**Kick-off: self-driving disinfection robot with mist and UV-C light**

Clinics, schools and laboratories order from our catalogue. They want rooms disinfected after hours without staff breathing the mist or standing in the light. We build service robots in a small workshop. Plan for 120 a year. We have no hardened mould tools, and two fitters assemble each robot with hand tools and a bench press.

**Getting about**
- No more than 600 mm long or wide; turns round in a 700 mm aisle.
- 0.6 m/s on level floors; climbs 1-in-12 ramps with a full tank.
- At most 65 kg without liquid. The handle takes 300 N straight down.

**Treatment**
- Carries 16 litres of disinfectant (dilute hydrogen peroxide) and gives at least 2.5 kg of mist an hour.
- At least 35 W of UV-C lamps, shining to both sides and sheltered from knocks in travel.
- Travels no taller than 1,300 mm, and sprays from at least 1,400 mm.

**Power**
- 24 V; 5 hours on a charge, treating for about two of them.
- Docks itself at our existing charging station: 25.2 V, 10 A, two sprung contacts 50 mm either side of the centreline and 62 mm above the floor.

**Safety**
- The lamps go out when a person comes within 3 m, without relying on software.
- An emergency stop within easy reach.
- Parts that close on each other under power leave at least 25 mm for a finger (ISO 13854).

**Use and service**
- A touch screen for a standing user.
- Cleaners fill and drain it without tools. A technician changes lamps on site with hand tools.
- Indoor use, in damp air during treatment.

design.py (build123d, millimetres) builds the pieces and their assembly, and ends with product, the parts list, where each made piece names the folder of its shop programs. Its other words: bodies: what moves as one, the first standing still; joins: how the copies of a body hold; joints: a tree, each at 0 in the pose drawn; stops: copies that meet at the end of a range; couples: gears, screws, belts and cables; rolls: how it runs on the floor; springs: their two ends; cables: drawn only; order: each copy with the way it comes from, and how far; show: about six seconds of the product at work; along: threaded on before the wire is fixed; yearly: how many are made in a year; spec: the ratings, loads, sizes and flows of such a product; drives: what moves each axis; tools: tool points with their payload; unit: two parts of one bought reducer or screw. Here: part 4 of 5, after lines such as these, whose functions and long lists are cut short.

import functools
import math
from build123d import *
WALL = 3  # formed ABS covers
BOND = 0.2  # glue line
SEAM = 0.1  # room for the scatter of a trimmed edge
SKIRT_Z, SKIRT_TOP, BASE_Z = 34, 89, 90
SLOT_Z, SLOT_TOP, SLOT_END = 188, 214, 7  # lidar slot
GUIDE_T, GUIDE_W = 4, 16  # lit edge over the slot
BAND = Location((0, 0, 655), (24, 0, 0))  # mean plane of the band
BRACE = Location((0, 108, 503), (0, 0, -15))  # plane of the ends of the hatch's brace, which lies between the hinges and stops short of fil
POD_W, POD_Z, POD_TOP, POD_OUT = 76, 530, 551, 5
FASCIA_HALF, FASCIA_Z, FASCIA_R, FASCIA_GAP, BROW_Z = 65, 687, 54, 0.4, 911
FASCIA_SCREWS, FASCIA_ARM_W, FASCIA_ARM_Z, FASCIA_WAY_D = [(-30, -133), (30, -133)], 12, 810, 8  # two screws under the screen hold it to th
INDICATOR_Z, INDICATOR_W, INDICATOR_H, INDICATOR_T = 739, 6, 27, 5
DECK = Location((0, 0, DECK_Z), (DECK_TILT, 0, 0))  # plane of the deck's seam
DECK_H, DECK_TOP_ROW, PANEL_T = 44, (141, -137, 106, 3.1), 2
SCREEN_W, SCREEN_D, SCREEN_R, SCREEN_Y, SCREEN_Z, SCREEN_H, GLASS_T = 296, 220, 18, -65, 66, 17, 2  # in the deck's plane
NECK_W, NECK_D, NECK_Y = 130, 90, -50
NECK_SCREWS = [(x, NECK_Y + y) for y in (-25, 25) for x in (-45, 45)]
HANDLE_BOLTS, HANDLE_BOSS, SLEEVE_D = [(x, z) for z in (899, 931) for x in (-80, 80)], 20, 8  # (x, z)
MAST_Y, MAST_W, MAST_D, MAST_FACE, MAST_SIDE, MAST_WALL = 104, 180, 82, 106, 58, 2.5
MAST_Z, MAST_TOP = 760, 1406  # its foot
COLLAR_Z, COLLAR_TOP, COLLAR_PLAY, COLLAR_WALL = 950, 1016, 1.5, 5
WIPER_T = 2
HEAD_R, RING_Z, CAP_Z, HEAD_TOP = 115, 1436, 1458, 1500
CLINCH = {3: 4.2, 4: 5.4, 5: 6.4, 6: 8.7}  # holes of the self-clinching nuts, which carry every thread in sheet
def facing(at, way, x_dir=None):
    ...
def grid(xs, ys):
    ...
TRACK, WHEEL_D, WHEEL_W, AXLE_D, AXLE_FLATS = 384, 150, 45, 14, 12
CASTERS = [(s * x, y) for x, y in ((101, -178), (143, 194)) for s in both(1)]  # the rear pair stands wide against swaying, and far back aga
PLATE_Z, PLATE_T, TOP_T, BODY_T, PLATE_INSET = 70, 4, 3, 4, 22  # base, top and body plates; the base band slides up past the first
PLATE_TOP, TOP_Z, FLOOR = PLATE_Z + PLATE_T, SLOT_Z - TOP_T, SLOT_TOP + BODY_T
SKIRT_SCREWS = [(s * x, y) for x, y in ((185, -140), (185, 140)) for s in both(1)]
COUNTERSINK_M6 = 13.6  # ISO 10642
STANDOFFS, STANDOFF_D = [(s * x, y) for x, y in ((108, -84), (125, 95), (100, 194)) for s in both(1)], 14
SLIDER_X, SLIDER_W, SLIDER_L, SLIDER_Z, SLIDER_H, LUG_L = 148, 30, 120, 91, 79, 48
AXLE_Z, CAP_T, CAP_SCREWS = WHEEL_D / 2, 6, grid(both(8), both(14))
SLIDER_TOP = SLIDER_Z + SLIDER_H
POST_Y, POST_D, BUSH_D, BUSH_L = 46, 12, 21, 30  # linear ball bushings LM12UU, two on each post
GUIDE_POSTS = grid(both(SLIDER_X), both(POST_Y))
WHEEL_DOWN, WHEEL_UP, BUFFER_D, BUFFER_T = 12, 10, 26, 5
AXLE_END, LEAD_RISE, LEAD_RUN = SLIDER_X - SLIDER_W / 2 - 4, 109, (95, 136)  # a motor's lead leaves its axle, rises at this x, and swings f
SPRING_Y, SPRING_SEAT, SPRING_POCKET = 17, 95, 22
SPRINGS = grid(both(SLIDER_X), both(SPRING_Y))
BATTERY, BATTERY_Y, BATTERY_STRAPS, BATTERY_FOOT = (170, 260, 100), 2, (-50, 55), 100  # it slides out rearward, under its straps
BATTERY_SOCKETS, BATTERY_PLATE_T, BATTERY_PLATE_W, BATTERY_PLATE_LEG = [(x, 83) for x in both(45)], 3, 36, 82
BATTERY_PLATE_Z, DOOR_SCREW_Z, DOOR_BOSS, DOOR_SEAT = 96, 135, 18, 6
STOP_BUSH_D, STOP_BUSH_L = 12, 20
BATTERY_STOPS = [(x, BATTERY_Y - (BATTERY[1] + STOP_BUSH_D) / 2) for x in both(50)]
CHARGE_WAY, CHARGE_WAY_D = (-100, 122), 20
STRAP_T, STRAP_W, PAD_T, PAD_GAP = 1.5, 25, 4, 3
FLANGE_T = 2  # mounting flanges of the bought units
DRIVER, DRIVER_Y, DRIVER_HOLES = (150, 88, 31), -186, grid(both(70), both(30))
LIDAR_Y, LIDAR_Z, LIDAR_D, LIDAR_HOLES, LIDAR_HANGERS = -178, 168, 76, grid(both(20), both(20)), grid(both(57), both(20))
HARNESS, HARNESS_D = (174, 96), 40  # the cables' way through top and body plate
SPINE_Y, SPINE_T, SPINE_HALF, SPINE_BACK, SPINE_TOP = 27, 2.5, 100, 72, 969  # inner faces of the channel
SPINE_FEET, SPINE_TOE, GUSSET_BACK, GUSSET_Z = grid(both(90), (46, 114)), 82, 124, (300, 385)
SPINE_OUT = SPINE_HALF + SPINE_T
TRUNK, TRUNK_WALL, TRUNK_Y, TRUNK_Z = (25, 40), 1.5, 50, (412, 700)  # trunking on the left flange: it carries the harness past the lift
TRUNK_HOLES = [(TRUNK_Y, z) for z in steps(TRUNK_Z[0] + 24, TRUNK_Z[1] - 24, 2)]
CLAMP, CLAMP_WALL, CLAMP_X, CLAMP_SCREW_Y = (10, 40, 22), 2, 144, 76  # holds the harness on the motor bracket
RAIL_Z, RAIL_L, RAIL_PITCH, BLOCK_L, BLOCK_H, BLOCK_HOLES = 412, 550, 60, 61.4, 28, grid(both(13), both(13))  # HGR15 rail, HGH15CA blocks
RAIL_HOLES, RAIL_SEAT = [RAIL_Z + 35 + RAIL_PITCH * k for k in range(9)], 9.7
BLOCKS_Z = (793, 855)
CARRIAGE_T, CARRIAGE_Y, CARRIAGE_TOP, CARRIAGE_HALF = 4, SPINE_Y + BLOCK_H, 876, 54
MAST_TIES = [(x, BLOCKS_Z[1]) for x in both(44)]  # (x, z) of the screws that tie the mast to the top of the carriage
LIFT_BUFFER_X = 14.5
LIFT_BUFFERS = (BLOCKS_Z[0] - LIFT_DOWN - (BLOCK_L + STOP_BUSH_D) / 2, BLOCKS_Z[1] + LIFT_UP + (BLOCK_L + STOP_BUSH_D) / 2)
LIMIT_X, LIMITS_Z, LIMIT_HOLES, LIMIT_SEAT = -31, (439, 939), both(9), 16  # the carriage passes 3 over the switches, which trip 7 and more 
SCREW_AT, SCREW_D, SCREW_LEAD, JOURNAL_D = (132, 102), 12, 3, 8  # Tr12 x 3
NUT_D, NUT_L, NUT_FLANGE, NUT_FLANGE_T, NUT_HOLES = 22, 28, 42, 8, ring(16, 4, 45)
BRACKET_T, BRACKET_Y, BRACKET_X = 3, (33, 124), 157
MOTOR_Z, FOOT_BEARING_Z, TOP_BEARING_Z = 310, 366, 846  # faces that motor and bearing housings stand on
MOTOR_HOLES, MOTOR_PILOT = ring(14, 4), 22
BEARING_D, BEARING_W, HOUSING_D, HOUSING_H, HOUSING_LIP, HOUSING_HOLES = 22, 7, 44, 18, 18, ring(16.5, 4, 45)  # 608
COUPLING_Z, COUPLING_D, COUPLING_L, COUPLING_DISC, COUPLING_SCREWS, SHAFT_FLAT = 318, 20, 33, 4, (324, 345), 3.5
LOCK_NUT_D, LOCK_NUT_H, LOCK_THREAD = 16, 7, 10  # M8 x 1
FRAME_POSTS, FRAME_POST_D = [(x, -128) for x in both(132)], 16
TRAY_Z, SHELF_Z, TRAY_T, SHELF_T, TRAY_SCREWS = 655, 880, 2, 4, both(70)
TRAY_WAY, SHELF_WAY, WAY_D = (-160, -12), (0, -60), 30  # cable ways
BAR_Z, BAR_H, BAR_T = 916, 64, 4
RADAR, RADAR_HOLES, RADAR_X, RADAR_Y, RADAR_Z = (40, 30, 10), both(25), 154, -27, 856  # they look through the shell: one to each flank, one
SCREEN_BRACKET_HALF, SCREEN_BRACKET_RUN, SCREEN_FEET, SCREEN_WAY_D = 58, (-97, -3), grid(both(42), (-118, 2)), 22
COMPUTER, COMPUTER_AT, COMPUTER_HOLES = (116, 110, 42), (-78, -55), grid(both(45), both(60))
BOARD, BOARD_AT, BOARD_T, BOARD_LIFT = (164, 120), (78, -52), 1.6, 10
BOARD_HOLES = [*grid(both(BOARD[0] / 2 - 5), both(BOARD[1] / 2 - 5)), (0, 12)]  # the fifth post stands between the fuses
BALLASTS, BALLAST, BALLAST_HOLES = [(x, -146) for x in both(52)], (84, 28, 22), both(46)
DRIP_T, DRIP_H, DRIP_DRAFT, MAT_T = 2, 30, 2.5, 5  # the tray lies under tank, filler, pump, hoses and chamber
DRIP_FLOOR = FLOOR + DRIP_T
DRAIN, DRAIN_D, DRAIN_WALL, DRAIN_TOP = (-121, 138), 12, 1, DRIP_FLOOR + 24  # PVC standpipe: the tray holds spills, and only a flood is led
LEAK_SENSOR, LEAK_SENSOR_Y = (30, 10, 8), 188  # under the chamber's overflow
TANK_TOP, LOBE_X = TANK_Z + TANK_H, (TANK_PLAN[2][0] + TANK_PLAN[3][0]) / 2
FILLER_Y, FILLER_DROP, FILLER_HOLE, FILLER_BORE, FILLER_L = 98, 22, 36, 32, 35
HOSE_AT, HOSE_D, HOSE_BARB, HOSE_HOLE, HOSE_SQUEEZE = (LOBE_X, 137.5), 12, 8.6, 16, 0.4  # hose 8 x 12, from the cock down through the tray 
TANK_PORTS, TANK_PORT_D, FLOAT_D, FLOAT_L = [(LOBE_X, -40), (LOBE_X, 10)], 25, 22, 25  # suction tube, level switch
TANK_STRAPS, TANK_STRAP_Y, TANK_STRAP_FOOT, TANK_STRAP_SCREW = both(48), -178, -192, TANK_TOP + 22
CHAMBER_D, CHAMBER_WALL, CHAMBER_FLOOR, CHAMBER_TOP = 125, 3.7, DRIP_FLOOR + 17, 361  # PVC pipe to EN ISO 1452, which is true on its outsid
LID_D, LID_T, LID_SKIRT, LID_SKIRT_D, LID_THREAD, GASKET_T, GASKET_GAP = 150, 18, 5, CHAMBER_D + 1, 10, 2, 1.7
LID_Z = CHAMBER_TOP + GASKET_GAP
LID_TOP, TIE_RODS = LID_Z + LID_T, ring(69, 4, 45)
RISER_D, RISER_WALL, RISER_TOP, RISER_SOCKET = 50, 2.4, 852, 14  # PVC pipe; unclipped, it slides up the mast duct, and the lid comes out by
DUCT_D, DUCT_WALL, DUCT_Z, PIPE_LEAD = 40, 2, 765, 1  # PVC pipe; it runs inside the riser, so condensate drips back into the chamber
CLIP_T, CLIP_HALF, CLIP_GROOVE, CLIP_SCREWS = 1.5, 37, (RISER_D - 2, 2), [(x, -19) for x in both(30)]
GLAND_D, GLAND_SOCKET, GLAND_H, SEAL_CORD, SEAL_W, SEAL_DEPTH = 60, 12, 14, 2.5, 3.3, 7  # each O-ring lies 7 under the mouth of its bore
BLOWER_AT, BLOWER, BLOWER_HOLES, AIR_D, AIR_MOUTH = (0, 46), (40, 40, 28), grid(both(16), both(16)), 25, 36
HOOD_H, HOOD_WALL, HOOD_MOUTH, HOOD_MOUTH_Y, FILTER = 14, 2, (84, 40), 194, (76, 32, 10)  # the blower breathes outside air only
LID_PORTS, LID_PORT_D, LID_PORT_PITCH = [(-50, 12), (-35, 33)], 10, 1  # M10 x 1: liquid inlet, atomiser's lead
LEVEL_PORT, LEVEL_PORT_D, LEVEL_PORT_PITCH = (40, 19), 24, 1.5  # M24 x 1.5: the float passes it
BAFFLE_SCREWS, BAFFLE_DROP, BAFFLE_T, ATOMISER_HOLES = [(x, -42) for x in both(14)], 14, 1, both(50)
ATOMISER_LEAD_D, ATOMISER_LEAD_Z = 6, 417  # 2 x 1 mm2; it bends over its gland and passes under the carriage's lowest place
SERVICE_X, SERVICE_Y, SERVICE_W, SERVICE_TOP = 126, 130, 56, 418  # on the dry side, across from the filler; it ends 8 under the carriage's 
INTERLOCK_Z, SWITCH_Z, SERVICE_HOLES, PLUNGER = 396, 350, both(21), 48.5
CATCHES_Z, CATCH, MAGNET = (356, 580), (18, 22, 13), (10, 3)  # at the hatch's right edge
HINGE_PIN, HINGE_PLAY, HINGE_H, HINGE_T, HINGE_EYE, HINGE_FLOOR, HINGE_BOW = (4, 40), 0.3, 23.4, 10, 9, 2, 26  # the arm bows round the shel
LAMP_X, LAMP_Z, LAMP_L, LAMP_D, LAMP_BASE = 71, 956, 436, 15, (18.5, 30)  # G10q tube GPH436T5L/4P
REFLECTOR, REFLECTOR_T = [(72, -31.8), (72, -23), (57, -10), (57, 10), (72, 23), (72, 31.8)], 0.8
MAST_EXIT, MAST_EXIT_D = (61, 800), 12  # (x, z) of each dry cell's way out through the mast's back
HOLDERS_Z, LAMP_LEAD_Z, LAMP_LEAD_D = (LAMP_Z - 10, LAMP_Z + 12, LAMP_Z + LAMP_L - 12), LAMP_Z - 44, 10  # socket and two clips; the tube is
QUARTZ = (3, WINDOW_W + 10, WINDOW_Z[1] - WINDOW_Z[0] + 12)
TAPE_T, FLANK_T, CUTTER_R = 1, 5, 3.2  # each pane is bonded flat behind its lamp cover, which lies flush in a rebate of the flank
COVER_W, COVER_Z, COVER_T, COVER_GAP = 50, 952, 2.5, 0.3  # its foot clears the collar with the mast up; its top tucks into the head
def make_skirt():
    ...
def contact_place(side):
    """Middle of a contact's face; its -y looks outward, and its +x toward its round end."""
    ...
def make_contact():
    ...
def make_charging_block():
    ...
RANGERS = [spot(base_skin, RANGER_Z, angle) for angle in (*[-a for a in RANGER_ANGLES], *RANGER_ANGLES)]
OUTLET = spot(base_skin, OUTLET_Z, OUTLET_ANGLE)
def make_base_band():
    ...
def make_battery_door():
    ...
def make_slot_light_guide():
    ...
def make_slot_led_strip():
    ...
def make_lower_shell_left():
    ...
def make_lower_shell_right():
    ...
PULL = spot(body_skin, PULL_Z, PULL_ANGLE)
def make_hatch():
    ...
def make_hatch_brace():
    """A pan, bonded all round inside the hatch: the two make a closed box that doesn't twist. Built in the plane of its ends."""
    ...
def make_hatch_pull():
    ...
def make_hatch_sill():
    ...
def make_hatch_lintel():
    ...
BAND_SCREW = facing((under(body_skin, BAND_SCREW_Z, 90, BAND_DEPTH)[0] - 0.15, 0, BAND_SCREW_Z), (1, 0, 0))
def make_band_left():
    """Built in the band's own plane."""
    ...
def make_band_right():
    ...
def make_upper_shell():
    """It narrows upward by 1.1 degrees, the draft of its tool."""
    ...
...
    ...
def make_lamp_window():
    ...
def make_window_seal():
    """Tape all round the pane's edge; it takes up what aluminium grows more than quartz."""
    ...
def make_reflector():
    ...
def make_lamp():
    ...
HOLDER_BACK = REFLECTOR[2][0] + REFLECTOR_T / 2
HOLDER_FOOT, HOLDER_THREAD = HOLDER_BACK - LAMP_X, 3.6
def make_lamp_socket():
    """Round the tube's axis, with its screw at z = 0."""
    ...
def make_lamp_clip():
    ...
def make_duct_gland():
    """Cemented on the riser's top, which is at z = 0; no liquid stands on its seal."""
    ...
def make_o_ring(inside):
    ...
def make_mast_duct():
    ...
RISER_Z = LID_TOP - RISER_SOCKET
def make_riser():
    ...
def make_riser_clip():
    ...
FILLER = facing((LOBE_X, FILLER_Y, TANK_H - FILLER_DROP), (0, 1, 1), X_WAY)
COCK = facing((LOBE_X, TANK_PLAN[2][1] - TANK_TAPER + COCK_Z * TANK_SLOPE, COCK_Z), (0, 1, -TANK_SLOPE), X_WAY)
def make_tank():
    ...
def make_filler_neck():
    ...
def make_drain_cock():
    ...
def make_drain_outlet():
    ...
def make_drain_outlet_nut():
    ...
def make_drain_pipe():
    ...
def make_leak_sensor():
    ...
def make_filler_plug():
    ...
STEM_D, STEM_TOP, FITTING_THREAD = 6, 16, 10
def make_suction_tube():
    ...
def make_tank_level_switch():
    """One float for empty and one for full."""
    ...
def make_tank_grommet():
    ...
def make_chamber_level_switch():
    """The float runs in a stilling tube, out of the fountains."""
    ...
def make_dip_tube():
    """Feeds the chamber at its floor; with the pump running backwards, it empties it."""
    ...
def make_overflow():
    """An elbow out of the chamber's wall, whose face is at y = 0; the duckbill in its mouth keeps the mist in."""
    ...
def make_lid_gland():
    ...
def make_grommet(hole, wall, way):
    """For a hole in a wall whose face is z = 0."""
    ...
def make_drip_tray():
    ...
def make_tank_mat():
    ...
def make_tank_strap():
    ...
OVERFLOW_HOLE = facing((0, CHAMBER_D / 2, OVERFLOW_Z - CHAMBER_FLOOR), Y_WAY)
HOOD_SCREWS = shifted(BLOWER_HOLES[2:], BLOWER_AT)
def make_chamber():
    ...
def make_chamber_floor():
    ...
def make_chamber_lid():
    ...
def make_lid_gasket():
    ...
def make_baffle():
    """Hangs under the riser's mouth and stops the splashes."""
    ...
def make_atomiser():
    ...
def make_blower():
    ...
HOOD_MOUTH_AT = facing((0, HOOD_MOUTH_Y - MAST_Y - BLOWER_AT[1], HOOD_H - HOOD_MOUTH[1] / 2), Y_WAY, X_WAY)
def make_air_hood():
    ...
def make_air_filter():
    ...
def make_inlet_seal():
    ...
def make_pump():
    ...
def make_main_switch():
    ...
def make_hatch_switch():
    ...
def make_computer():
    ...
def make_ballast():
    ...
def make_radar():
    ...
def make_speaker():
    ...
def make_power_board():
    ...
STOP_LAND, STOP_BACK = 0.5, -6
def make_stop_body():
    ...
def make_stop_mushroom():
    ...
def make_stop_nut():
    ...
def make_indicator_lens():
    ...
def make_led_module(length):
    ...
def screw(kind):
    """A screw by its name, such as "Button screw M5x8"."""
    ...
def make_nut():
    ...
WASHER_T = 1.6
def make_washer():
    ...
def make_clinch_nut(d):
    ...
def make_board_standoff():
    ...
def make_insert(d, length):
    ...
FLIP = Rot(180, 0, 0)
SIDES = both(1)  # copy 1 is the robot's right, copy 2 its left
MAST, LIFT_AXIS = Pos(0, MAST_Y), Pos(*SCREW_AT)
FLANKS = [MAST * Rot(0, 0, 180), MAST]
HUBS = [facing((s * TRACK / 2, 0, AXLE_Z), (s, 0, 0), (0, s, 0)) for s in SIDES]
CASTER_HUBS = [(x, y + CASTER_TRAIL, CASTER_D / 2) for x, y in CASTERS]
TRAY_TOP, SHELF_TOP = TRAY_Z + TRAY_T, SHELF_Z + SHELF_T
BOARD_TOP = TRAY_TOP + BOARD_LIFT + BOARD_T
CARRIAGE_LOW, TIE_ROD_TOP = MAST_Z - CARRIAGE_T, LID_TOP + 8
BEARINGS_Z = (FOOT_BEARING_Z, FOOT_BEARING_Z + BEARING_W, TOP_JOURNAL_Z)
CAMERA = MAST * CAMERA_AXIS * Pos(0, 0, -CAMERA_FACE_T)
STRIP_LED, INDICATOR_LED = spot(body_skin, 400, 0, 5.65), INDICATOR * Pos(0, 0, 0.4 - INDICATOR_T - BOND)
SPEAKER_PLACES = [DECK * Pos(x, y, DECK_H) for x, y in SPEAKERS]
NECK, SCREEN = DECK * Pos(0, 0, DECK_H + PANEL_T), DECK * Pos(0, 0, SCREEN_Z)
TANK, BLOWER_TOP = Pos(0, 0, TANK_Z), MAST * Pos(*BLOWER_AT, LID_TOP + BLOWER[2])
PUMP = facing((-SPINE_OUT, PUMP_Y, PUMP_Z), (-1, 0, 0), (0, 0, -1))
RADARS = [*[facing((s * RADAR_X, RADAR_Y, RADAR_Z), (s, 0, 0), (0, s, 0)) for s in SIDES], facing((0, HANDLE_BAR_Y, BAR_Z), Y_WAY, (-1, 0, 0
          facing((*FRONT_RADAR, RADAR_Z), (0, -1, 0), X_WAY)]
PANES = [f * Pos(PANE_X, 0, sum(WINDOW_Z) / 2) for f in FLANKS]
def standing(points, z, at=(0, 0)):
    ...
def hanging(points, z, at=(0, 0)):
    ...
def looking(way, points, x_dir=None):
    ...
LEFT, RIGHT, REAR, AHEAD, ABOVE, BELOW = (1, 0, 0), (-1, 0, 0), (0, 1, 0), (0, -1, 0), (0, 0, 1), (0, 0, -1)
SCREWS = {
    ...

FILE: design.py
    "head": ("Button screw M5x16", standing(MAST_PORTS, MAST_TOP + 4, (0, MAST_Y))),
    "mast ties": ("Button screw M5x16", looking(AHEAD, [(x, CARRIAGE_Y, z) for x, z in MAST_TIES])),
    "neck bracket": ("Button screw M5x12", [NECK * p for p in standing(NECK_SCREWS, TRAY_T)]),
    "right neck lock": ("Countersunk screw M4x8", [NECK * neck_lock(-1, y) for y in NECK_LOCKS]),
    "left neck lock": ("Countersunk screw M4x8", [NECK * neck_lock(1, y) for y in NECK_LOCKS]),
    "panel": ("Button screw M4x10", [SCREEN * p for p in hanging(PANEL_SCREWS, PANEL_SEAT)]),
    "neck": ("Button screw M4x16", [SCREEN * p for p in hanging(PANEL_NECK_SCREWS, -NECK_WALL)]),
    "fascia": ("Cap screw M4x35", standing(FASCIA_SCREWS, BROW_Z - FASCIA_GAP)),
    "trunking": ("Button screw M4x8", looking(LEFT, [(SPINE_OUT + TRUNK_WALL, *p) for p in TRUNK_HOLES])),
    "harness clamp": ("Button screw M4x8", standing([(CLAMP_X, CLAMP_SCREW_Y)], FOOT_BEARING_Z + CLAMP_WALL)),
    **{f"{side} lamp cover": ("Countersunk screw M3x8", [MAST * p * Pos(0, 0, (2.24 * 3 - COUNTERSINK_M3) / 2) for p in places]) for side, places in zip(("right", "left"), COVER_HOLES)},
    "right axle": ("Cap screw M5x16", hanging(CAP_SCREWS, AXLE_Z - AXLE_FLATS / 2 - CAP_T, (-SLIDER_X, 0))),
    "left axle": ("Cap screw M5x16", hanging(CAP_SCREWS, AXLE_Z - AXLE_FLATS / 2 - CAP_T, (SLIDER_X, 0))),
    "mast foot": ("Cap screw M5x16", hanging(MAST_PORTS, CARRIAGE_LOW, (0, MAST_Y))),
    "standoff feet": ("Button screw M6x16", hanging(STANDOFFS, PLATE_Z)),
    "frame post feet": ("Button screw M6x16", hanging(FRAME_POSTS, SLOT_TOP)),
    "frame post heads": ("Button screw M6x16", standing(FRAME_POSTS, SHELF_TOP)),
    "body plate": ("Countersunk screw M6x45", standing(STANDOFFS, FLOOR - (COUNTERSINK_M6 - 2.24 * 6) / 2)),
    "spine": ("Button screw M6x12", standing(SPINE_FEET, FLOOR + SPINE_T)),
    "handle": ("Cap screw M6x40", looking(REAR, [(x, HANDLE_SEAT + WASHER_T, z) for x, z in HANDLE_BOLTS])),
    "driver": ("Button screw M4x8", standing(DRIVER_HOLES, PLATE_TOP + FLANGE_T, (0, DRIVER_Y))),
    "computer": ("Button screw M4x6", standing(COMPUTER_HOLES, TRAY_TOP + FLANGE_T, COMPUTER_AT)),
    "service units": ("Button screw M4x6", looking(REAR, [(SERVICE_X + x, SERVICE_Y + FLANGE_T, z) for x, z in grid(SERVICE_HOLES, (INTERLOCK_Z, SWITCH_Z))])),
    "pump": ("Button screw M4x8", [PUMP * Pos(x, 0, FLANGE_T) for x in SERVICE_HOLES]),
    **{f"{side} radar": ("Button screw M3x8", [place * Pos(x, 0, FLANGE_T) for x in RADAR_HOLES]) for side, place in zip(("right", "left", "rear", "front"), RADARS)},
    "riser clip": ("Stainless screw M4x10", standing(CLIP_SCREWS, LID_TOP + CLIP_T, (0, MAST_Y))),
    "baffle": ("Stainless screw M4x10", hanging(BAFFLE_SCREWS, LID_Z - BAFFLE_T, (0, MAST_Y))),
    "atomiser": ("Stainless screw M4x10", standing([(0, y) for y in ATOMISER_HOLES], CHAMBER_FLOOR + 2, (0, MAST_Y))),
    "carriage": ("Button screw M4x8", looking(REAR, [(x, CARRIAGE_Y + CARRIAGE_T, z + dz) for z in BLOCKS_Z for x, dz in BLOCK_HOLES])),
    "lidar hangers": ("Button screw M4x8", hanging(LIDAR_HANGERS, TOP_Z - STRAP_T, (0, LIDAR_Y))),
    "skirt spacers": ("Button screw M4x10", standing(SKIRT_SCREWS, PLATE_TOP)),
    "skirt": ("Button screw M4x10", hanging(SKIRT_SCREWS, SKIRT_Z)),
    "band blocks": ("Cap screw M4x25", hanging(BAND_BLOCK_SCREWS, TOP_Z - BAND_BLOCK_H)),
    "lead nut": ("Button screw M4x12", standing(NUT_HOLES, MAST_Z, SCREW_AT)),
    "rail": ("Cap screw M4x16", looking(REAR, [(0, SPINE_Y + RAIL_SEAT, z) for z in RAIL_HOLES])),
    "foot housing": ("Cap screw M4x25", standing(HOUSING_HOLES, FOOT_BEARING_Z + HOUSING_H, SCREW_AT)),
    "top housing": ("Cap screw M4x25", standing(HOUSING_HOLES, TOP_BEARING_Z + HOUSING_H, SCREW_AT)),
    "lift buffers": ("Cap screw M4x25", looking(REAR, [(LIFT_BUFFER_X, SPINE_Y + STOP_BUSH_L, z) for z in LIFT_BUFFERS])),
    "band": ("Countersunk screw M4x8", [Rot(0, 0, 180) * BAND_SCREW, BAND_SCREW]),
    "coupling": ("Set screw M4x6", looking(LEFT, [(SCREW_AT[0] + SHAFT_FLAT + 6, SCREW_AT[1], z) for z in COUPLING_SCREWS])),
    "lidar": ("Button screw M3x6", hanging(LIDAR_HOLES, LIDAR_Z - STRAP_T, (0, LIDAR_Y))),
    "board": ("Button screw M3x6", standing(BOARD_HOLES, BOARD_TOP, BOARD_AT)),
    "ballasts": ("Button screw M3x6", standing([(x + dx, y) for x, y in BALLASTS for dx in BALLAST_HOLES], TRAY_TOP + FLANGE_T)),
    "right lamp": ("Button screw M3x4", [FLANKS[0] * facing((HOLDER_BACK - REFLECTOR_T, 0, z), RIGHT) for z in HOLDERS_Z]),
    "left lamp": ("Button screw M3x4", [FLANKS[1] * facing((HOLDER_BACK - REFLECTOR_T, 0, z), RIGHT) for z in HOLDERS_Z]),
    "motor": ("Cap screw M3x8", standing(MOTOR_HOLES, MOTOR_Z + BRACKET_T, SCREW_AT)),
    "limit switches": ("Cap screw M3x20", looking(REAR, [(LIMIT_X, SPINE_Y + LIMIT_SEAT, z + dz) for z in LIMITS_Z for dz in LIMIT_HOLES])),
    "head ring": ("Cap screw M3x25", hanging(HEAD_SCREWS, MAST_TOP + 4, (0, MAST_Y))),
    "blower": ("Cap screw M3x50", standing(HOOD_SCREWS, LID_TOP + BLOWER[2] + HOOD_H, (0, MAST_Y))),
    "tie rods": ("Tie rod M5x155", standing(TIE_RODS, TIE_ROD_TOP, (0, MAST_Y))),
    "frame posts": ("Stud M6x30", standing(FRAME_POSTS, TRAY_Z + 16)),
}

# Screws that end in a clinch nut: the sheet that carries the nut, and the length from the screw's head to the sheet's far side.
NUTS = {
    "casters": ("Base plate-1", CASTER_PLATE_T + PLATE_T),
    "battery plate": ("Base plate-1", BATTERY_PLATE_T + PLATE_T),
    "battery door": ("Base plate-1", DOOR_SEAT + PLATE_T),
    "battery stops": ("Base plate-1", STOP_BUSH_L + PLATE_T),
    "battery straps": ("Base plate-1", STRAP_T + PLATE_T),
    "driver": ("Base plate-1", FLANGE_T + PLATE_T),
    "lidar hangers": ("Top plate-1", STRAP_T + TOP_T),
    "band blocks": ("Top plate-1", BAND_BLOCK_H + TOP_T),
    "spine": ("Body plate-1", SPINE_T + BODY_T),
    "tank strap feet": ("Body plate-1", STRAP_T + BODY_T),
    "service bracket": ("Body plate-1", TRAY_T + BODY_T),
    "rail": ("Spine-1", RAIL_SEAT + SPINE_T),
    "lift buffers": ("Spine-1", STOP_BUSH_L + SPINE_T),
    "limit switches": ("Spine-1", LIMIT_SEAT + SPINE_T),
    "motor bracket": ("Spine-1", BRACKET_T + SPINE_T),
    "top bracket": ("Spine-1", BRACKET_T + SPINE_T),
    "handle bar right": ("Spine-1", BAR_T + SPINE_T),
    "handle bar left": ("Spine-1", BAR_T + SPINE_T),
    "tank strap heads": ("Spine-1", STRAP_T + SPINE_T),
    "tray": ("Spine-1", TRAY_T + SPINE_T),
    "shelf": ("Spine-1", SHELF_T + SPINE_T),
    "pump": ("Spine-1", FLANGE_T + SPINE_T),
    "trunking": ("Spine-1", TRUNK_WALL + SPINE_T),
    "foot housing": ("Motor bracket-1", HOUSING_H + BRACKET_T),
    "harness clamp": ("Motor bracket-1", CLAMP_WALL + BRACKET_T),
    **{f"{side} lamp cover": ("Mast-1", FLANK_T + (2.24 * 3 - COUNTERSINK_M3) / 2) for side in ("right", "left")},
    "top housing": ("Top bracket-1", HOUSING_H + BRACKET_T),
    "service units": ("Service bracket-1", FLANGE_T + TRAY_T),
    "computer": ("Electronics tray-1", FLANGE_T + TRAY_T),
    "ballasts": ("Electronics tray-1", FLANGE_T + TRAY_T),
    "band": ("Electronics tray-1", BAND_SCREW.position.X - TRAY_EAR + TRAY_T),
    "screen bracket": ("Top shelf-1", TRAY_T + SHELF_T),
    "right radar": ("Top shelf-1", FLANGE_T + SHELF_T),
    "left radar": ("Top shelf-1", FLANGE_T + SHELF_T),
    "front radar": ("Top shelf-1", FLANGE_T + SHELF_T),
    "fascia": ("Top shelf-1", BROW_Z - FASCIA_GAP - SHELF_Z),
    "rear radar": ("Handle bar-1", FLANGE_T + BAR_T),
    "neck bracket": ("Screen bracket-1", TRAY_T + PANEL_T + WALL + TRAY_T),
    "right neck lock": ("Neck bracket-1", NECK_WALL + SEAM + TRAY_T),
    "left neck lock": ("Neck bracket-1", NECK_WALL + SEAM + TRAY_T),
    "handle": ("Handle bar-1", WASHER_T + HANDLE_SEAT - HANDLE_BAR_Y + BAR_T),
}


def nut_size(use):
    return int(SCREWS[use][0].rsplit(" M", 1)[1].split("x")[0])


def all_nuts(d):
    return [place * Pos(0, 0, -grip) * FLIP * make_clinch_nut(d) for use, (_, grip) in NUTS.items() if nut_size(use) == d for place in SCREWS[use][1]]


def all_screws(kind):
    return [place * screw(kind) for k, places in SCREWS.values() if k == kind for place in places]


def at_each(places, piece):
    return [place * piece for place in places]


if __name__ == "__main__":
    assembly = Compound(children=[
        Pos(0, 0, PLATE_Z) * make_base_plate(),  # Base plate-1
        Pos(0, 0, TOP_Z) * make_top_plate(),  # Top plate-1
        Pos(0, 0, SLOT_TOP) * make_body_plate(),  # Body plate-1
        Pos(0, 0, SLOT_Z) * make_slot_liner(),  # Slot liner-1
        *at_each(standing(STANDOFFS, PLATE_TOP), make_standoff()),  # Standoff
        *at_each(standing(STANDOFFS, SLOT_Z), make_slot_spacer()),  # Slot spacer
        *at_each(standing(SKIRT_SCREWS, SKIRT_Z + WALL), make_skirt_spacer()),  # Skirt spacer
        *at_each(standing(GUIDE_POSTS, PLATE_TOP), make_guide_post()),  # Guide post
        *[Pos(s * SLIDER_X, 0) * make_slider() for s in SIDES],  # Slider
        *[Pos(s * SLIDER_X, 0, AXLE_Z - AXLE_FLATS / 2 - CAP_T) * make_axle_cap() for s in SIDES],  # Axle cap
        *at_each(standing(GUIDE_POSTS, SLIDER_Z) + standing(GUIDE_POSTS, SLIDER_TOP - BUSH_L), make_slider_bush()),  # Slider bush
        *at_each(standing(GUIDE_POSTS, PLATE_TOP) + standing(GUIDE_POSTS, TOP_Z - BUFFER_T), make_wheel_buffer()),  # Wheel buffer
        *at_each(standing(SPRINGS, SPRING_SEAT), make_wheel_spring()),  # Wheel spring
        *at_each(HUBS, make_hub_stator()),  # Hub stator
        *at_each(HUBS, make_hub_wheel()),  # Hub wheel
        *at_each([Pos(*at, LEAD_RUN[1]) * Rot(0, 0, 90 - 90 * s) for at, s in zip(STANDOFFS, SIDES)], make_lead_clip()),  # Lead clip
        *at_each(standing(CASTERS, PLATE_Z), make_caster_plate()),  # Caster plate
        *at_each(standing(CASTERS, PLATE_Z), make_caster_fork()),  # Caster fork
        *at_each(looking(LEFT, CASTER_HUBS), make_caster_wheel()),  # Caster wheel
        Pos(0, BATTERY_Y, PLATE_TOP) * make_battery(),  # Battery-1
        Pos(0, 0, BATTERY_PLATE_Z) * make_battery_plate(),  # Battery plate-1
        *at_each(standing(BATTERY_STOPS, PLATE_TOP), make_stop_bush()),  # Battery stop
        make_battery_door(),  # Battery door-1
        *[Pos(0, y, PLATE_TOP) * make_battery_strap() for y in BATTERY_STRAPS],  # Battery strap
        *[Pos(x, -75, TANK_TOP + PAD_GAP - PAD_T) * Rot(0, 0, 90) * make_strap_pad() for x in TANK_STRAPS],  # Strap pad
        facing((0, BATTERY_PLATE_Y, BATTERY_PLATE_Z), AHEAD, LEFT) * make_strap_pad(),  # Strap pad-3
        Pos(0, DRIVER_Y, PLATE_TOP) * make_wheel_driver(),  # Wheel driver-1
        Pos(0, LIDAR_Y) * make_lidar_bracket(),  # Lidar bracket-1
        Pos(0, LIDAR_Y, LIDAR_Z) * make_lidar_base(),  # Lidar base-1
        Pos(0, LIDAR_Y, LIDAR_Z) * make_lidar_head(),  # Lidar head-1
        *at_each(RANGERS, make_ranger()),  # Ranger
        *at_each(BAND_BLOCKS, make_band_block()),  # Band block
        Pos(*HARNESS, SLOT_Z) * make_grommet(HARNESS_D, TOP_T, HARNESS_D - 4),  # Top plate grommet-1
        Pos(*CHARGE_WAY, PLATE_TOP) * make_grommet(CHARGE_WAY_D, PLATE_T, CHARGE_WAY_D - 3),  # Base plate grommet-1
        Pos(*HARNESS, FLOOR) * make_grommet(HARNESS_D, BODY_T, HARNESS_D - 4),  # Body plate grommet-1
        Pos(*SLOT_LEAD, FLOOR) * make_grommet(SLOT_LEAD_D, BODY_T, SLOT_LEAD_D - 4),  # Slot grommet-1
        Pos(*TRAY_WAY, TRAY_TOP) * make_grommet(WAY_D, TRAY_T, WAY_D - 4),  # Tray grommet-1
        Pos(*SHELF_WAY, SHELF_TOP) * make_grommet(WAY_D, SHELF_T, WAY_D - 4),  # Shelf grommet-1
        Pos(*HOSE_AT, SLOT_Z) * make_grommet(HOSE_HOLE, TOP_T, HOSE_D + 0.5),  # Hose grommet-1
        Pos(*HOSE_AT, DRIP_FLOOR) * make_grommet(HOSE_HOLE + 2 * HOSE_SQUEEZE, DRIP_T, HOSE_D),  # Drip tray grommet-1
        OUTLET * make_drain_outlet(),  # Drain outlet-1
        OUTLET * Pos(0, 0, -WALL - 0.4) * FLIP * make_drain_outlet_nut(),  # Drain outlet nut-1
        make_skirt(),  # Skirt-1
        make_charging_block(),  # Charging block-1
        *[contact_place(s) * make_contact() for s in SIDES],  # Contact
        make_base_band(),  # Base band-1
        Pos(0, 0, SLOT_TOP - GUIDE_T) * make_slot_light_guide(),  # Slot light guide-1
        Pos(0, 0, SLOT_TOP - GUIDE_T) * make_slot_led_strip(),  # Slot LED strip-1
        make_spine(),  # Spine-1
        *at_each(standing(FRAME_POSTS, FLOOR), make_lower_post()),  # Lower post
        *at_each(standing(FRAME_POSTS, TRAY_TOP), make_upper_post()),  # Upper post
        make_electronics_tray(),  # Electronics tray-1
        make_top_shelf(),  # Top shelf-1
        make_screen_bracket(),  # Screen bracket-1
        make_handle_bar(),  # Handle bar-1
        make_service_bracket(),  # Service bracket-1
        Pos(SPINE_OUT, TRUNK_Y) * make_trunking(),  # Trunking-1
        Pos(SPINE_OUT, TRUNK_Y) * make_trunking_lid(),  # Trunking lid-1
        Pos(CLAMP_X, TRUNK_Y, FOOT_BEARING_Z) * make_harness_clamp(),  # Harness clamp-1
        Pos(0, SPINE_Y, RAIL_Z) * make_rail(),  # Rail-1
        *[Pos(0, SPINE_Y, z) * make_rail_block() for z in BLOCKS_Z],  # Rail block
        *at_each(looking(REAR, [(LIFT_BUFFER_X, SPINE_Y, z) for z in LIFT_BUFFERS]), make_stop_bush()),  # Lift buffer
        *at_each(looking(REAR, [(LIMIT_X, SPINE_Y, z) for z in LIMITS_Z], LEFT), make_limit_switch()),  # Limit switch
        make_carriage(),  # Carriage-1
        facing((0, CARRIAGE_Y + CARRIAGE_T, MAST_TIES[0][1]), REAR, LEFT) * make_mast_pad(),  # Mast pad-1
        make_motor_bracket(),  # Motor bracket-1
        make_top_bracket(),  # Top bracket-1
        *[LIFT_AXIS * Pos(0, 0, z) * make_bearing_housing() for z in (FOOT_BEARING_Z, TOP_BEARING_Z)],  # Bearing housing
        *[LIFT_AXIS * Pos(0, 0, z) * make_bearing_inner() for z in BEARINGS_Z],  # Bearing inner ring
        *[LIFT_AXIS * Pos(0, 0, z) * make_bearing_outer() for z in BEARINGS_Z],  # Bearing outer ring
        LIFT_AXIS * make_lead_screw(),  # Lead screw-1
        LIFT_AXIS * Pos(0, 0, FOOT_BEARING_Z) * make_lock_nut(),  # Lock nut-1
        LIFT_AXIS * Pos(0, 0, CARRIAGE_LOW) * make_lead_nut(),  # Lead nut-1
        LIFT_AXIS * Pos(0, 0, COUPLING_Z) * make_coupling(),  # Coupling-1
        LIFT_AXIS * Pos(0, 0, MOTOR_Z) * make_lift_motor(),  # Lift motor-1
        LIFT_AXIS * Pos(0, 0, MOTOR_Z) * make_lift_motor_shaft(),  # Lift motor shaft-1
        MAST * make_mast(),  # Mast-1
        *at_each([MAST * p for p in MAST_GROMMETS], make_grommet(MAST_EXIT_D, MAST_WALL, MAST_EXIT_D - 3)),  # Mast grommet
        *at_each([f * facing((MAST_W / 2 - COVER_T, 0, 0), LEFT, REAR) for f in FLANKS], make_lamp_cover()),  # Lamp cover
        *at_each(PANES, make_lamp_window()),  # Lamp window
        *at_each([p * Pos((QUARTZ[0] + TAPE_T) / 2, 0) for p in PANES], make_window_seal()),  # Window seal
        *at_each(FLANKS, make_reflector()),  # Reflector
        *at_each([f * facing((HOLDER_BACK, 0, LAMP_LEAD_Z), LEFT) for f in FLANKS], make_grommet(LAMP_LEAD_D, REFLECTOR_T, LAMP_LEAD_D - 3)),  # Reflector grommet
        *at_each([f * Pos(LAMP_X, 0, LAMP_Z) for f in FLANKS], make_lamp()),  # Lamp
        *at_each([f * Pos(LAMP_X, 0, HOLDERS_Z[0]) for f in FLANKS], make_lamp_socket()),  # Lamp socket
        *at_each([f * Pos(LAMP_X, 0, z) for z in HOLDERS_Z[1:] for f in FLANKS], make_lamp_clip()),  # Lamp clip
        MAST * Pos(0, 0, RISER_TOP) * make_duct_gland(),  # Duct gland-1
        MAST * Pos(0, 0, RISER_TOP + GLAND_H - SEAL_DEPTH) * make_o_ring(DUCT_D),  # Duct seal-1
        MAST * Pos(0, 0, LID_TOP - SEAL_DEPTH) * make_o_ring(RISER_D),  # Riser seal-1
        MAST * Pos(0, 0, LID_TOP) * make_riser_clip(),  # Riser clip-1
        MAST * Pos(0, 0, DUCT_Z) * make_mast_duct(),  # Mast duct-1
        MAST * Pos(0, 0, RISER_Z) * make_riser(),  # Riser-1
        Pos(0, 0, FLOOR) * make_drip_tray(),  # Drip tray-1
        Pos(*DRAIN, SKIRT_Z) * make_drain_pipe(),  # Drain pipe-1
        Pos(0, LEAK_SENSOR_Y, DRIP_FLOOR + BOND) * make_leak_sensor(),  # Leak sensor-1
        Pos(0, 0, DRIP_FLOOR) * make_tank_mat(),  # Tank mat-1
        TANK * make_tank(),  # Tank-1
        TANK * FILLER * make_filler_neck(),  # Filler neck-1
        TANK * FILLER * Pos(0, 0, FILLER_L) * make_filler_plug(),  # Filler plug-1
        TANK * COCK * make_drain_cock(),  # Drain cock-1
        Pos(*TANK_PORTS[0], TANK_TOP) * make_suction_tube(),  # Suction tube-1
        Pos(*TANK_PORTS[1], TANK_TOP) * make_tank_level_switch(),  # Tank level switch-1
        *at_each(standing(TANK_PORTS, TANK_TOP), make_tank_grommet()),  # Tank grommet
        *[Pos(x, 0) * make_tank_strap() for x in TANK_STRAPS],  # Tank strap
        MAST * Pos(0, 0, DRIP_FLOOR + BOND) * make_chamber_floor(),  # Chamber floor-1
        MAST * Pos(0, 0, CHAMBER_FLOOR) * make_chamber(),  # Chamber-1
        MAST * Pos(0, 0, CHAMBER_FLOOR) * Pos(OVERFLOW_HOLE.position) * make_overflow(),  # Overflow-1
        MAST * Pos(0, 0, LID_Z - GASKET_T) * make_lid_gasket(),  # Lid gasket-1
        MAST * Pos(0, 0, LID_Z) * make_chamber_lid(),  # Chamber lid-1
        MAST * Pos(0, 0, LID_Z) * make_baffle(),  # Baffle-1
        MAST * Pos(0, 0, CHAMBER_FLOOR) * make_atomiser(),  # Atomiser-1
        MAST * Pos(*BLOWER_AT, LID_TOP) * make_blower(),  # Blower-1
        BLOWER_TOP * make_air_hood(),  # Air hood-1
        BLOWER_TOP * HOOD_MOUTH_AT * Pos(0, 0, -FILTER[2]) * make_air_filter(),  # Air filter-1
        BLOWER_TOP * make_inlet_seal(),  # Inlet seal-1
        MAST * Pos(*LID_PORTS[0], LID_TOP) * make_dip_tube(),  # Dip tube-1
        MAST * Pos(*LID_PORTS[1], LID_TOP) * make_lid_gland(),  # Lid gland-1
        MAST * Pos(*LEVEL_PORT, LID_TOP) * make_chamber_level_switch(),  # Chamber level switch-1
        *at_each(standing(TIE_RODS, LID_TOP, (0, MAST_Y)), make_nut()),  # Nut M5
        PUMP * make_pump(),  # Pump-1
        facing((SERVICE_X, SERVICE_Y, INTERLOCK_Z), REAR, RIGHT) * make_hatch_switch(),  # Hatch switch-1
        *at_each(RADARS, make_radar()),  # Radar
        facing((SERVICE_X, SERVICE_Y, SWITCH_Z), REAR, RIGHT) * make_main_switch(),  # Main switch-1
        Pos(*COMPUTER_AT, TRAY_TOP) * make_computer(),  # Computer-1
        Pos(*BOARD_AT, BOARD_TOP - BOARD_T) * make_power_board(),  # Power board-1
        *at_each(standing(BOARD_HOLES, TRAY_Z, BOARD_AT), make_board_standoff()),  # Board standoff
        *at_each(standing(BALLASTS, TRAY_TOP), make_ballast()),  # Ballast
        *at_each(SPEAKER_PLACES, make_speaker()),  # Speaker
        DECK * Pos(0, NECK_Y, DECK_H - WALL) * make_grommet(SCREEN_WAY_D, TRAY_T, SCREEN_WAY_D - 4),  # Screen grommet-1
        make_lower_shell_left(),  # Lower shell left-1
        make_lower_shell_right(),  # Lower shell right-1
        make_hatch(),  # Hatch-1
        BRACE * make_hatch_brace(),  # Hatch brace-1
        make_hatch_sill(),  # Hatch sill-1
        make_hatch_lintel(),  # Hatch lintel-1
        PULL * make_hatch_pull(),  # Hatch pull-1
        HINGES[0] * make_hinge_block(),  # Hinge block-1
        *at_each(HINGES, make_hinge_arm()),  # Hinge arm
        *at_each([p * Pos(0, 0, -HINGE_PIN[1] / 2) for p in HINGES], make_hinge_pin()),  # Hinge pin
        *at_each(CATCHES, make_catch_block()),  # Catch block
        *at_each([p * CATCH_MAGNET * Pos(0, 0, -MAGNET[1]) for p in CATCHES], make_magnet()),  # Magnet
        BAND * make_band_left(),  # Band left-1
        BAND * make_band_right(),  # Band right-1
        make_strip_foot(),  # Strip foot-1
        make_strip_lens(),  # Strip lens-1
        STRIP_LED * make_led_module(100),  # Strip LED-1
        make_sensor_pod(),  # Sensor pod-1
        facing((0, POD_FACE + DEPTH_SENSOR[2], (POD_Z + POD_TOP) / 2 + 1), AHEAD, LEFT) * make_depth_sensor(),  # Depth sensor-1
        make_upper_shell(),  # Upper shell-1
        make_fascia(),  # Fascia-1
        make_fascia_frame(),  # Fascia frame-1
        make_brow(),  # Brow-1
        STOP * make_stop_body(),  # Stop button-1
        STOP * make_stop_mushroom(),  # Stop mushroom-1
        STOP * Pos(0, 0, STOP_BACK - 6) * make_stop_nut(),  # Stop button nut-1

        INDICATOR * Pos(0, 0, 0.4 - INDICATOR_T) * make_indicator_lens(),  # Indicator lens-1
        INDICATOR_LED * make_led_module(36),  # Indicator LED-1
        DECK * make_deck(),  # Deck-1
        DECK * Pos(0, 0, DECK_H) * make_top_panel(),  # Top panel-1
        MAST * Pos(0, 0, COLLAR_Z) * make_collar(),  # Collar-1
        MAST * Pos(0, 0, COLLAR_TOP - WIPER_T) * make_wiper(),  # Wiper-1
        make_handle(),  # Handle-1
        *at_each(looking(REAR, [(x, HANDLE_BAR_Y, z) for x, z in HANDLE_BOLTS]), make_handle_sleeve()),  # Handle sleeve
        *at_each(looking(REAR, [(x, HANDLE_SEAT, z) for x, z in HANDLE_BOLTS]), make_washer()),  # Washer M6
        NECK * make_neck_bracket(),  # Neck bracket-1
        NECK * make_screen_neck(),  # Screen neck-1
        SCREEN * make_screen_housing(),  # Screen housing-1
        SCREEN * Pos(0, SCREEN_Y, SCREEN_H - PANEL_SEAL_T) * make_panel_seal(),  # Panel seal-1
        SCREEN * Pos(0, SCREEN_Y, SCREEN_H) * make_touch_panel(),  # Touch panel-1
        MAST * make_head_bowl(),  # Head bowl-1
        MAST * make_head_ring(),  # Head ring-1
        MAST * make_mist_pan(),  # Mist pan-1
        MAST * Pos(0, 0, RING_Z) * make_head_gland(),  # Head gland-1
        MAST * Pos(*MAST_LEAD, MAST_TOP + 4) * make_camera_plug(),  # Camera plug-1
        *at_each(hanging(HEAD_SCREWS, RING_Z - 6, (0, MAST_Y)), make_insert(3, 6)),  # Insert M3
        MAST * make_head_cap(),  # Head cap-1
        *at_each([MAST * p for p in NOZZLES], make_nozzle()),  # Nozzle
        CAMERA * make_camera_face(),  # Camera face-1
        CAMERA * make_camera(),  # Camera-1
        *all_nuts(3),  # Clinch nut M3
        *all_nuts(4),  # Clinch nut M4
        *all_nuts(5),  # Clinch nut M5
        *all_nuts(6),  # Clinch nut M6
        *all_screws("Button screw M3x4"),  # Button screw M3x4
        *all_screws("Button screw M3x6"),  # Button screw M3x6
        *all_screws("Button screw M3x8"),  # Button screw M3x8
        *all_screws("Button screw M4x6"),  # Button screw M4x6
        *all_screws("Button screw M4x8"),  # Button screw M4x8
        *all_screws("Button screw M4x10"),  # Button screw M4x10
        *all_screws("Button screw M4x12"),  # Button screw M4x12
        *all_screws("Button screw M4x16"),  # Button screw M4x16
        *all_screws("Button screw M5x8"),  # Button screw M5x8
        *all_screws("Button screw M5x10"),  # Button screw M5x10
        *all_screws("Button screw M5x12"),  # Button screw M5x12
        *all_screws("Button screw M5x16"),  # Button screw M5x16
        *all_screws("Button screw M6x12"),  # Button screw M6x12
        *all_screws("Button screw M6x16"),  # Button screw M6x16
        *all_screws("Cap screw M3x8"),  # Cap screw M3x8
        *all_screws("Cap screw M3x20"),  # Cap screw M3x20
        *all_screws("Cap screw M3x25"),  # Cap screw M3x25
        *all_screws("Cap screw M3x50"),  # Cap screw M3x50
        *all_screws("Cap screw M4x16"),  # Cap screw M4x16
        *all_screws("Cap screw M4x25"),  # Cap screw M4x25
        *all_screws("Cap screw M4x30"),  # Cap screw M4x30
        *all_screws("Cap screw M4x35"),  # Cap screw M4x35
        *all_screws("Cap screw M5x16"),  # Cap screw M5x16
        *all_screws("Cap screw M6x40"),  # Cap screw M6x40
        *all_screws("Countersunk screw M3x8"),  # Countersunk screw M3x8
        *all_screws("Countersunk screw M4x8"),  # Countersunk screw M4x8
        *all_screws("Countersunk screw M6x45"),  # Countersunk screw M6x45
        *all_screws("Set screw M4x6"),  # Set screw M4x6
        *all_screws("Stainless screw M4x10"),  # Stainless screw M4x10
        *all_screws("Tie rod M5x155"),  # Tie rod M5x155
        *all_screws("Stud M6x30"),  # Stud M6x30
    ])


# ---------------------------------------------------------------- lists of the product
def copies(name, *numbers):
    return [f"{name}-{k}" for k in numbers]


def every(name, count):
    return copies(name, *range(1, count + 1))


def numbered(kinds):
    """The copies' names for each use, from the piece that it takes."""
    counted, names = {}, {}
    for use, kind in kinds.items():
        first = counted.get(kind, 0)
        counted[kind] = first + len(SCREWS[use][1])
        names[use] = copies(kind, *range(first + 1, counted[kind] + 1))
    return names


SCREW_NAMES = numbered({use: kind for use, (kind, _) in SCREWS.items()})
NUT_NAMES = numbered({use: f"Clinch nut M{nut_size(use)}" for use in NUTS})


def screws(*uses):
    return [name for use in uses for name in SCREW_NAMES[use]]


def made(material, finish, *names):
    return {name: {"folder": name.lower().replace(" ", "_"), "material": material, "finish": finish} for name in names}


def bought(what, grams, finish, **more):
    return {"bought": what, "grams": grams, "finish": finish, **more}


def threads(d, mouths, way, depth):
    return [{"male": False, "d": d, "pitch": PITCH[d], "from": list(p), "to": [a + depth * w for a, w in zip(p, way)]} for p in mouths]


def fine_thread(male, d, pitch, start, stop):
    return [{"male": male, "d": d, "pitch": pitch, "from": [0, 0, start], "to": [0, 0, stop]}]


FITTING_THREADS = fine_thread(True, LID_PORT_D, LID_PORT_PITCH, 0, -FITTING_THREAD)  # sealed with PTFE tape
WHITE, GREY, BLACK, CYAN = "#d6d6d8 paint", "#a4a4a8 paint", "#141416 paint", "#18d8ee plastic"
STANDARDS = {"Button screw": "ISO7380", "Stainless screw": "ISO7380", "Cap screw": "ISO4762", "Countersunk screw": "ISO10642", "Set screw": "ISO4026", "Tie rod": "ROD", "Stud": "ROD"}
HUB_MOTOR = "brushless hub motor 24 V 150 W, 150 x 45, with Hall sensors and 1024-line encoder"
CASTER = "swivel caster 50 with plate, 40 kg"
LIDAR = "lidar 25 m with brushless motor, 5 V 2.5 W"
GUIDE = "linear guide HGR15 x 550 with two HGH15CA blocks"
LEAD_SCREW = "lead screw Tr12 x 3 with machined ends and acetal flange nut"
GEARMOTOR = "gear motor 36 mm, 24 V 30 W, 10:1, 400 rpm, with Hall encoder"
STOP_BUTTON = "emergency stop button 22 mm, two break contacts, 24 V 6 A"
TRUNKING = "PVC cable trunking 25 x 40 with snap-on lid, by the metre"
DRAIN_OUTLET = "bulkhead quick coupling with shut-off valve and nut, PP, barb for hose 8 x 12"
STOP_BUSH = "polyurethane stop bush 12 x 20 with steel sleeve"
PIECES = {
    **made("ABS", WHITE, "Base band", "Lower shell left", "Lower shell right", "Hatch", "Upper shell", "Head cap"),
    **made("ABS", GREY, "Deck"),
    **made("ABS", "#77777b paint", "Skirt"),
    **made("ABS", BLACK, "Band left", "Band right"),
    **made("ABS", "black plastic", "Drip tray", "Mist pan", "Hatch brace"),
    **made("ASA", WHITE, "Collar", "Head bowl"),
    **made("PETG", WHITE, "Handle", "Screen housing", "Battery door"),
    **made("ASA", GREY, "Head ring"),
    **made("ASA", BLACK, "Charging block", "Fascia", "Brow", "Screen neck", "Strip foot", "Sensor pod"),
    **made("ASA", "black plastic", "Band block", "Catch block", "Fascia frame", "Hatch sill", "Hatch lintel", "Hinge block", "Hinge arm", "Air hood"),
    **made("PETG", CYAN, "Strip lens"),
    **made("acrylic", CYAN, "Slot light guide", "Indicator lens"),
    **made("acrylic", "black plastic", "Top panel", "Camera face"),
    **made("mild steel S235", BLACK, "Base plate", "Spine"),
    **made("mild steel S235", "zinc steel", "Carriage", "Motor bracket", "Top bracket", "Handle bar", "Mast pad"),
    **made("structural steel S355", "zinc steel", "Axle cap"),
    **made("steel DC01", "zinc steel", "Battery strap", "Tank strap", "Lidar bracket", "Screen bracket", "Neck bracket", "Service bracket"),
    **made("steel DC01", BLACK, "Slot liner"),
    **made("aluminium 5052-H32", BLACK, "Top plate", "Body plate"),
    **made("aluminium 5052-H32", "aluminium", "Battery plate", "Electronics tray", "Top shelf"),
    **made("aluminium 5052-H32", WHITE, "Lamp cover"),
    **made("aluminium 1050-H14", "aluminium", "Reflector"),
    **made("aluminium 6061-T6", "aluminium", "Standoff", "Skirt spacer", "Lower post", "Upper post", "Slider", "Bearing housing"),
    **made("aluminium 6061-T6", "black anodised aluminium", "Slot spacer"),
    **made("aluminium 6063-T6", WHITE, "Mast"),
    **made("hardened shaft steel", "steel", "Guide post"),
    **made("stainless steel 316", "stainless steel", "Baffle", "Riser clip"),
    **made("spring steel", "zinc steel", "Wheel spring"),
    **made("brass C260", "nickel", "Contact"),
    **made("PVC", "#d6d6d8 plastic", "Nozzle"),
    **made("PVC", "grey plastic", "Duct gland", "Head gland", "Mast duct", "Riser", "Drain pipe", "Chamber", "Chamber floor", "Chamber lid"),
    **made("HDPE", "white plastic", "Tank"),
    **made("rubber EPDM", "black rubber", "Wheel buffer", "Lid gasket", "Wiper"),
    **made("foam", "black rubber", "Strap pad", "Panel seal", "Air filter", "Tank mat"),
    **made("FR4", "green plastic", "Power board"),
    "Hub stator": bought(HUB_MOTOR, 1200, "steel"),
    "Hub wheel": bought(HUB_MOTOR, 1400, "black rubber"),
    "Caster plate": bought(CASTER, 75, "zinc steel"),
    "Caster fork": bought(CASTER, 60, "blackened steel"),
    "Caster wheel": bought(CASTER, 40, "black rubber"),
    "Battery": bought("lithium battery 24 V 45 Ah with protection board, thermistor, 30 A fuse and blocking diode on its charge port", 7900, "dark blue plastic"),
    "Wheel driver": bought("dual servo driver 24 V 2 x 15 A, CAN, with logic supply, stop input and brake resistor", 450, "blackened steel"),
    "Slider bush": bought("linear ball bushing LM12UU", 32, "steel"),
    "Battery stop": bought(STOP_BUSH, 5, "black rubber"),
    "Radar": bought("60 GHz FMCW presence radar, 24 V 1.5 W, 120 degrees, 5 m, with a contact that opens on presence", 30, "black plastic"),
    "Lead clip": bought("nylon clip for a 6 lead on a 14 post", 2, "black plastic"),
    "Trunking": bought(TRUNKING, 52, "grey plastic", material="PVC"),
    "Trunking lid": bought(TRUNKING, 28, "grey plastic", material="PVC"),
    "Harness clamp": bought("nylon harness clamp 36 x 18, for an M4 screw", 3, "black plastic"),
    "Hatch pull": bought("flush finger cup for a 25 hole", 3, "#d6d6d8 plastic", material="ABS"),
    "Hinge pin": {"bought": "ISO2338 4x40", "material": "stainless steel 304", "finish": "stainless steel"},
    "Lidar base": bought(LIDAR, 120, "black plastic", threads=threads(3, [(x, y, 0) for x, y in LIDAR_HOLES], ABOVE, 6)),
    "Lidar head": bought(LIDAR, 70, "black plastic"),
    "Ranger": bought("ultrasonic ranger 5 V, RS-485", 12, "#3c3c3e plastic"),
    "Slot LED strip": bought("side-emitting LED strip 5 V 4 W", 25, "white plastic"),
    "Strip LED": bought("LED bar 100 mm, 5 V 1 W", 6, "white plastic"),
    "Indicator LED": bought("LED bar 36 mm, 5 V 0.3 W", 3, "white plastic"),
    "Depth sensor": bought("depth camera module 5 V 1.5 W, USB on a 7 x 4 locking plug", 15, "#4a4a4c plastic"),
    "Camera": bought("visible and thermal camera module with fill light and range finder behind sealed windows, 5 V 2.5 W, USB on a 7 x 4 locking plug", 80, "#26262a plastic"),
    "Camera plug": bought("keyed snap-in USB feed-through for a 14 hole, with 7 x 4 locking plugs", 4, "black plastic"),
    "Touch panel": bought("12 inch touch display with quad-core computer, 24 V 15 W", 900, "#060608 plastic", threads=threads(4, PANEL_THREADS, ABOVE, PANEL_THREAD)),
    "Computer": bought("fanless navigation computer 24 V 25 W with inertial sensor, CAN and amplifier", 700, "blackened steel"),
    "Speaker": bought("speaker 50 mm, 4 ohm 3 W", 55, "black plastic"),
    "Ballast": bought("lamp ballast 24 V for 21 W", 85, "white plastic"),
    "Lamp": bought("UV-C tube GPH436T5L/4P, 21 W, 254 nm, 15 x 436, G10q", 60, "#8fa8ff plastic"),
    "Lamp socket": bought("ceramic lamp socket G10q", 10, "white plastic", threads=threads(3, [(HOLDER_FOOT, 0, 0)], LEFT, HOLDER_THREAD)),
    "Lamp clip": bought("stainless spring clip for a lamp base of 18.5", 3, "stainless steel", threads=threads(3, [(HOLDER_FOOT, 0, 0)], LEFT, HOLDER_THREAD)),
    "Lamp window": bought("quartz glass pane 396 x 39 x 3", 102, "#4f74f0 plastic", material="glass"),
    "Window seal": bought("UV-proof glazing tape 4 x 1, adhesive on both sides, by the metre", 3, "grey rubber", material="foam"),
    "Rail": bought(GUIDE, 790, "steel"),
    "Rail block": bought(GUIDE, 180, "steel", threads=threads(4, [(x, BLOCK_H, z) for x, z in BLOCK_HOLES], AHEAD, 5)),
    "Lift buffer": bought(STOP_BUSH, 5, "black rubber"),
    "Limit switch": bought("inductive limit switch 5 to 24 V, NPN, 5 mm range", 20, "yellow plastic"),
    "Lead screw": bought(LEAD_SCREW, 350, "steel", threads=fine_thread(True, JOURNAL_D, 1, FOOT_BEARING_Z, FOOT_BEARING_Z - LOCK_THREAD)),
    "Lock nut": bought("bearing lock nut M8 x 1", 8, "blackened steel", threads=fine_thread(False, JOURNAL_D, 1, 0, -LOCK_NUT_H)),
    "Coupling": bought("Oldham coupling 20 x 33, bores 8, 1.5 N m, 1.5 of offset", 22, "aluminium",
                       threads=threads(4, [(COUPLING_D / 2, 0, z - COUPLING_Z) for z in COUPLING_SCREWS], RIGHT, (COUPLING_D - JOURNAL_D) / 2)),
    "Lead nut": bought(LEAD_SCREW, 22, "white plastic", threads=threads(4, [(x, y, 0) for x, y in NUT_HOLES], BELOW, NUT_FLANGE_T)),
    "Lift motor": bought(GEARMOTOR, 380, "steel", threads=threads(3, [(x, y, 0) for x, y in MOTOR_HOLES], BELOW, 7)),
    "Lift motor shaft": bought(GEARMOTOR, 15, "steel"),
    "Bearing inner ring": {"bought": "BEARING 608"},
    "Bearing outer ring": {"bought": "BEARING 608"},
    "Duct seal": {"bought": "ORING 40x2.5", "material": "rubber FKM"},
    "Riser seal": {"bought": "ORING 50x2.5", "material": "rubber FKM"},
    "Filler plug": bought("silicone bung 32 on a tether, with a vent that opens both ways at 5 mbar", 22, "blue rubber", material="silicone"),  # air in as the pump draws, the gas of a peroxide out
    "Filler neck": bought("spin-weld filler neck 32", 12, "white plastic", material="HDPE"),
    "Drain cock": bought("spin-weld drain cock with barb for hose 8 x 12", 12, "white plastic", material="HDPE"),
    "Drain outlet": bought(DRAIN_OUTLET, 9, "white plastic", material="PP"),
    "Drain outlet nut": bought(DRAIN_OUTLET, 2, "white plastic", material="PP"),
    "Drip tray grommet": bought("sealing grommet for a 16 hole and a 12 hose", 1, "black rubber", material="rubber EPDM"),
    "Overflow": bought("cement-in overflow elbow 12 with duckbill valve", 6, "grey plastic", material="PVC"),
    "Leak sensor": bought("leak sensor 5 V with a contact that opens when wet", 6, "black plastic"),
    "Hatch switch": bought("plunger interlock switch, two contacts, 24 V 3 A, IP67", 45, "black plastic"),
    "Inlet seal": bought("self-adhesive foam tape 6 x 4, by the metre", 1, "black rubber", material="foam"),
    "Handle sleeve": bought("split steel compression limiter 8 x 6.6 x 30", 4, "zinc steel"),
    "Suction tube": bought("suction tube 6 mm with strainer", 20, "white plastic", material="PP"),
    "Tank level switch": bought("float switch 24 V with long stem and two floats of 22", 45, "white plastic", material="PP"),
    "Chamber level switch": bought("two-point float switch 24 V 0.5 A in a stilling tube, M24 x 1.5", 25, "white plastic", material="PP",
                                   threads=fine_thread(True, LEVEL_PORT_D, LEVEL_PORT_PITCH, 0, -FITTING_THREAD)),
    "Dip tube": bought("dip tube M10 x 1 with barb for hose 4 x 6", 7, "white plastic", material="PP", threads=FITTING_THREADS),
    "Lid gland": bought(f"cable gland M10 x 1 for a {ATOMISER_LEAD_D} mm lead", 3, "white plastic", material="PP", threads=FITTING_THREADS),
    "Tank grommet": bought("sealing grommet for a 25 hole and a 6 stem", 6, "black rubber", material="rubber EPDM"),
    **{f"{name} grommet": bought(f"cable grommet for a {hole} hole in a wall of {wall}", math.ceil(hole / 20), "black rubber", material="rubber EPDM") for name, hole, wall in (
        ("Base plate", CHARGE_WAY_D, PLATE_T), ("Top plate", HARNESS_D, TOP_T), ("Body plate", HARNESS_D, BODY_T), ("Slot", SLOT_LEAD_D, BODY_T), ("Tray", WAY_D, TRAY_T), ("Shelf", WAY_D, SHELF_T),
        ("Screen", SCREEN_WAY_D, TRAY_T), ("Mast", MAST_EXIT_D, MAST_WALL), ("Reflector", LAMP_LEAD_D, REFLECTOR_T), ("Hose", HOSE_HOLE, TOP_T))},
    "Atomiser": bought("ultrasonic atomiser, six discs, 1.7 MHz, 24 V 150 W, 3 kg/h", 750, "stainless steel", material="stainless steel 316"),
    "Blower": bought("fan 40 x 28, 24 V 6 W, IP68", 50, "black plastic"),
    "Pump": bought("reversible peristaltic pump 24 V 5 W, 0.15 l/min", 130, "black plastic"),  # at rest it shuts the hose, so the tank can't siphon into the chamber
    "Main switch": bought("circuit breaker switch 32 V 30 A, IP67", 70, "black plastic"),
    "Stop button": bought(STOP_BUTTON, 45, "black plastic"),
    "Stop mushroom": bought(STOP_BUTTON, 10, "#b81414 plastic"),
    "Stop button nut": bought(STOP_BUTTON, 3, "black plastic"),
    "Magnet": {"bought": "MAGNET 10x3"},
    "Insert M3": {"bought": "INSERT M3x6"},
    **{f"Clinch nut M{d}": {"bought": f"CLINCH M{d}"} for d in CLINCH},
    "Board standoff": {"bought": "STANDOFF M3x12"},
    "Nut M5": {"bought": "ISO4032 M5"},
    "Washer M6": {"bought": "ISO7089 M6"},
    **{kind: {"bought": f"{STANDARDS[kind.rsplit(' ', 1)[0]]} {kind.split()[-1]}"} for kind, _ in SCREWS.values()},
}
PIECES["Stainless screw M4x10"].update(material="stainless steel 316", finish="stainless steel")

WHEELS = {"right": 1, "left": 2}
CASTER_NAMES = {"front right": 1, "front left": 2, "rear right": 3, "rear left": 4}
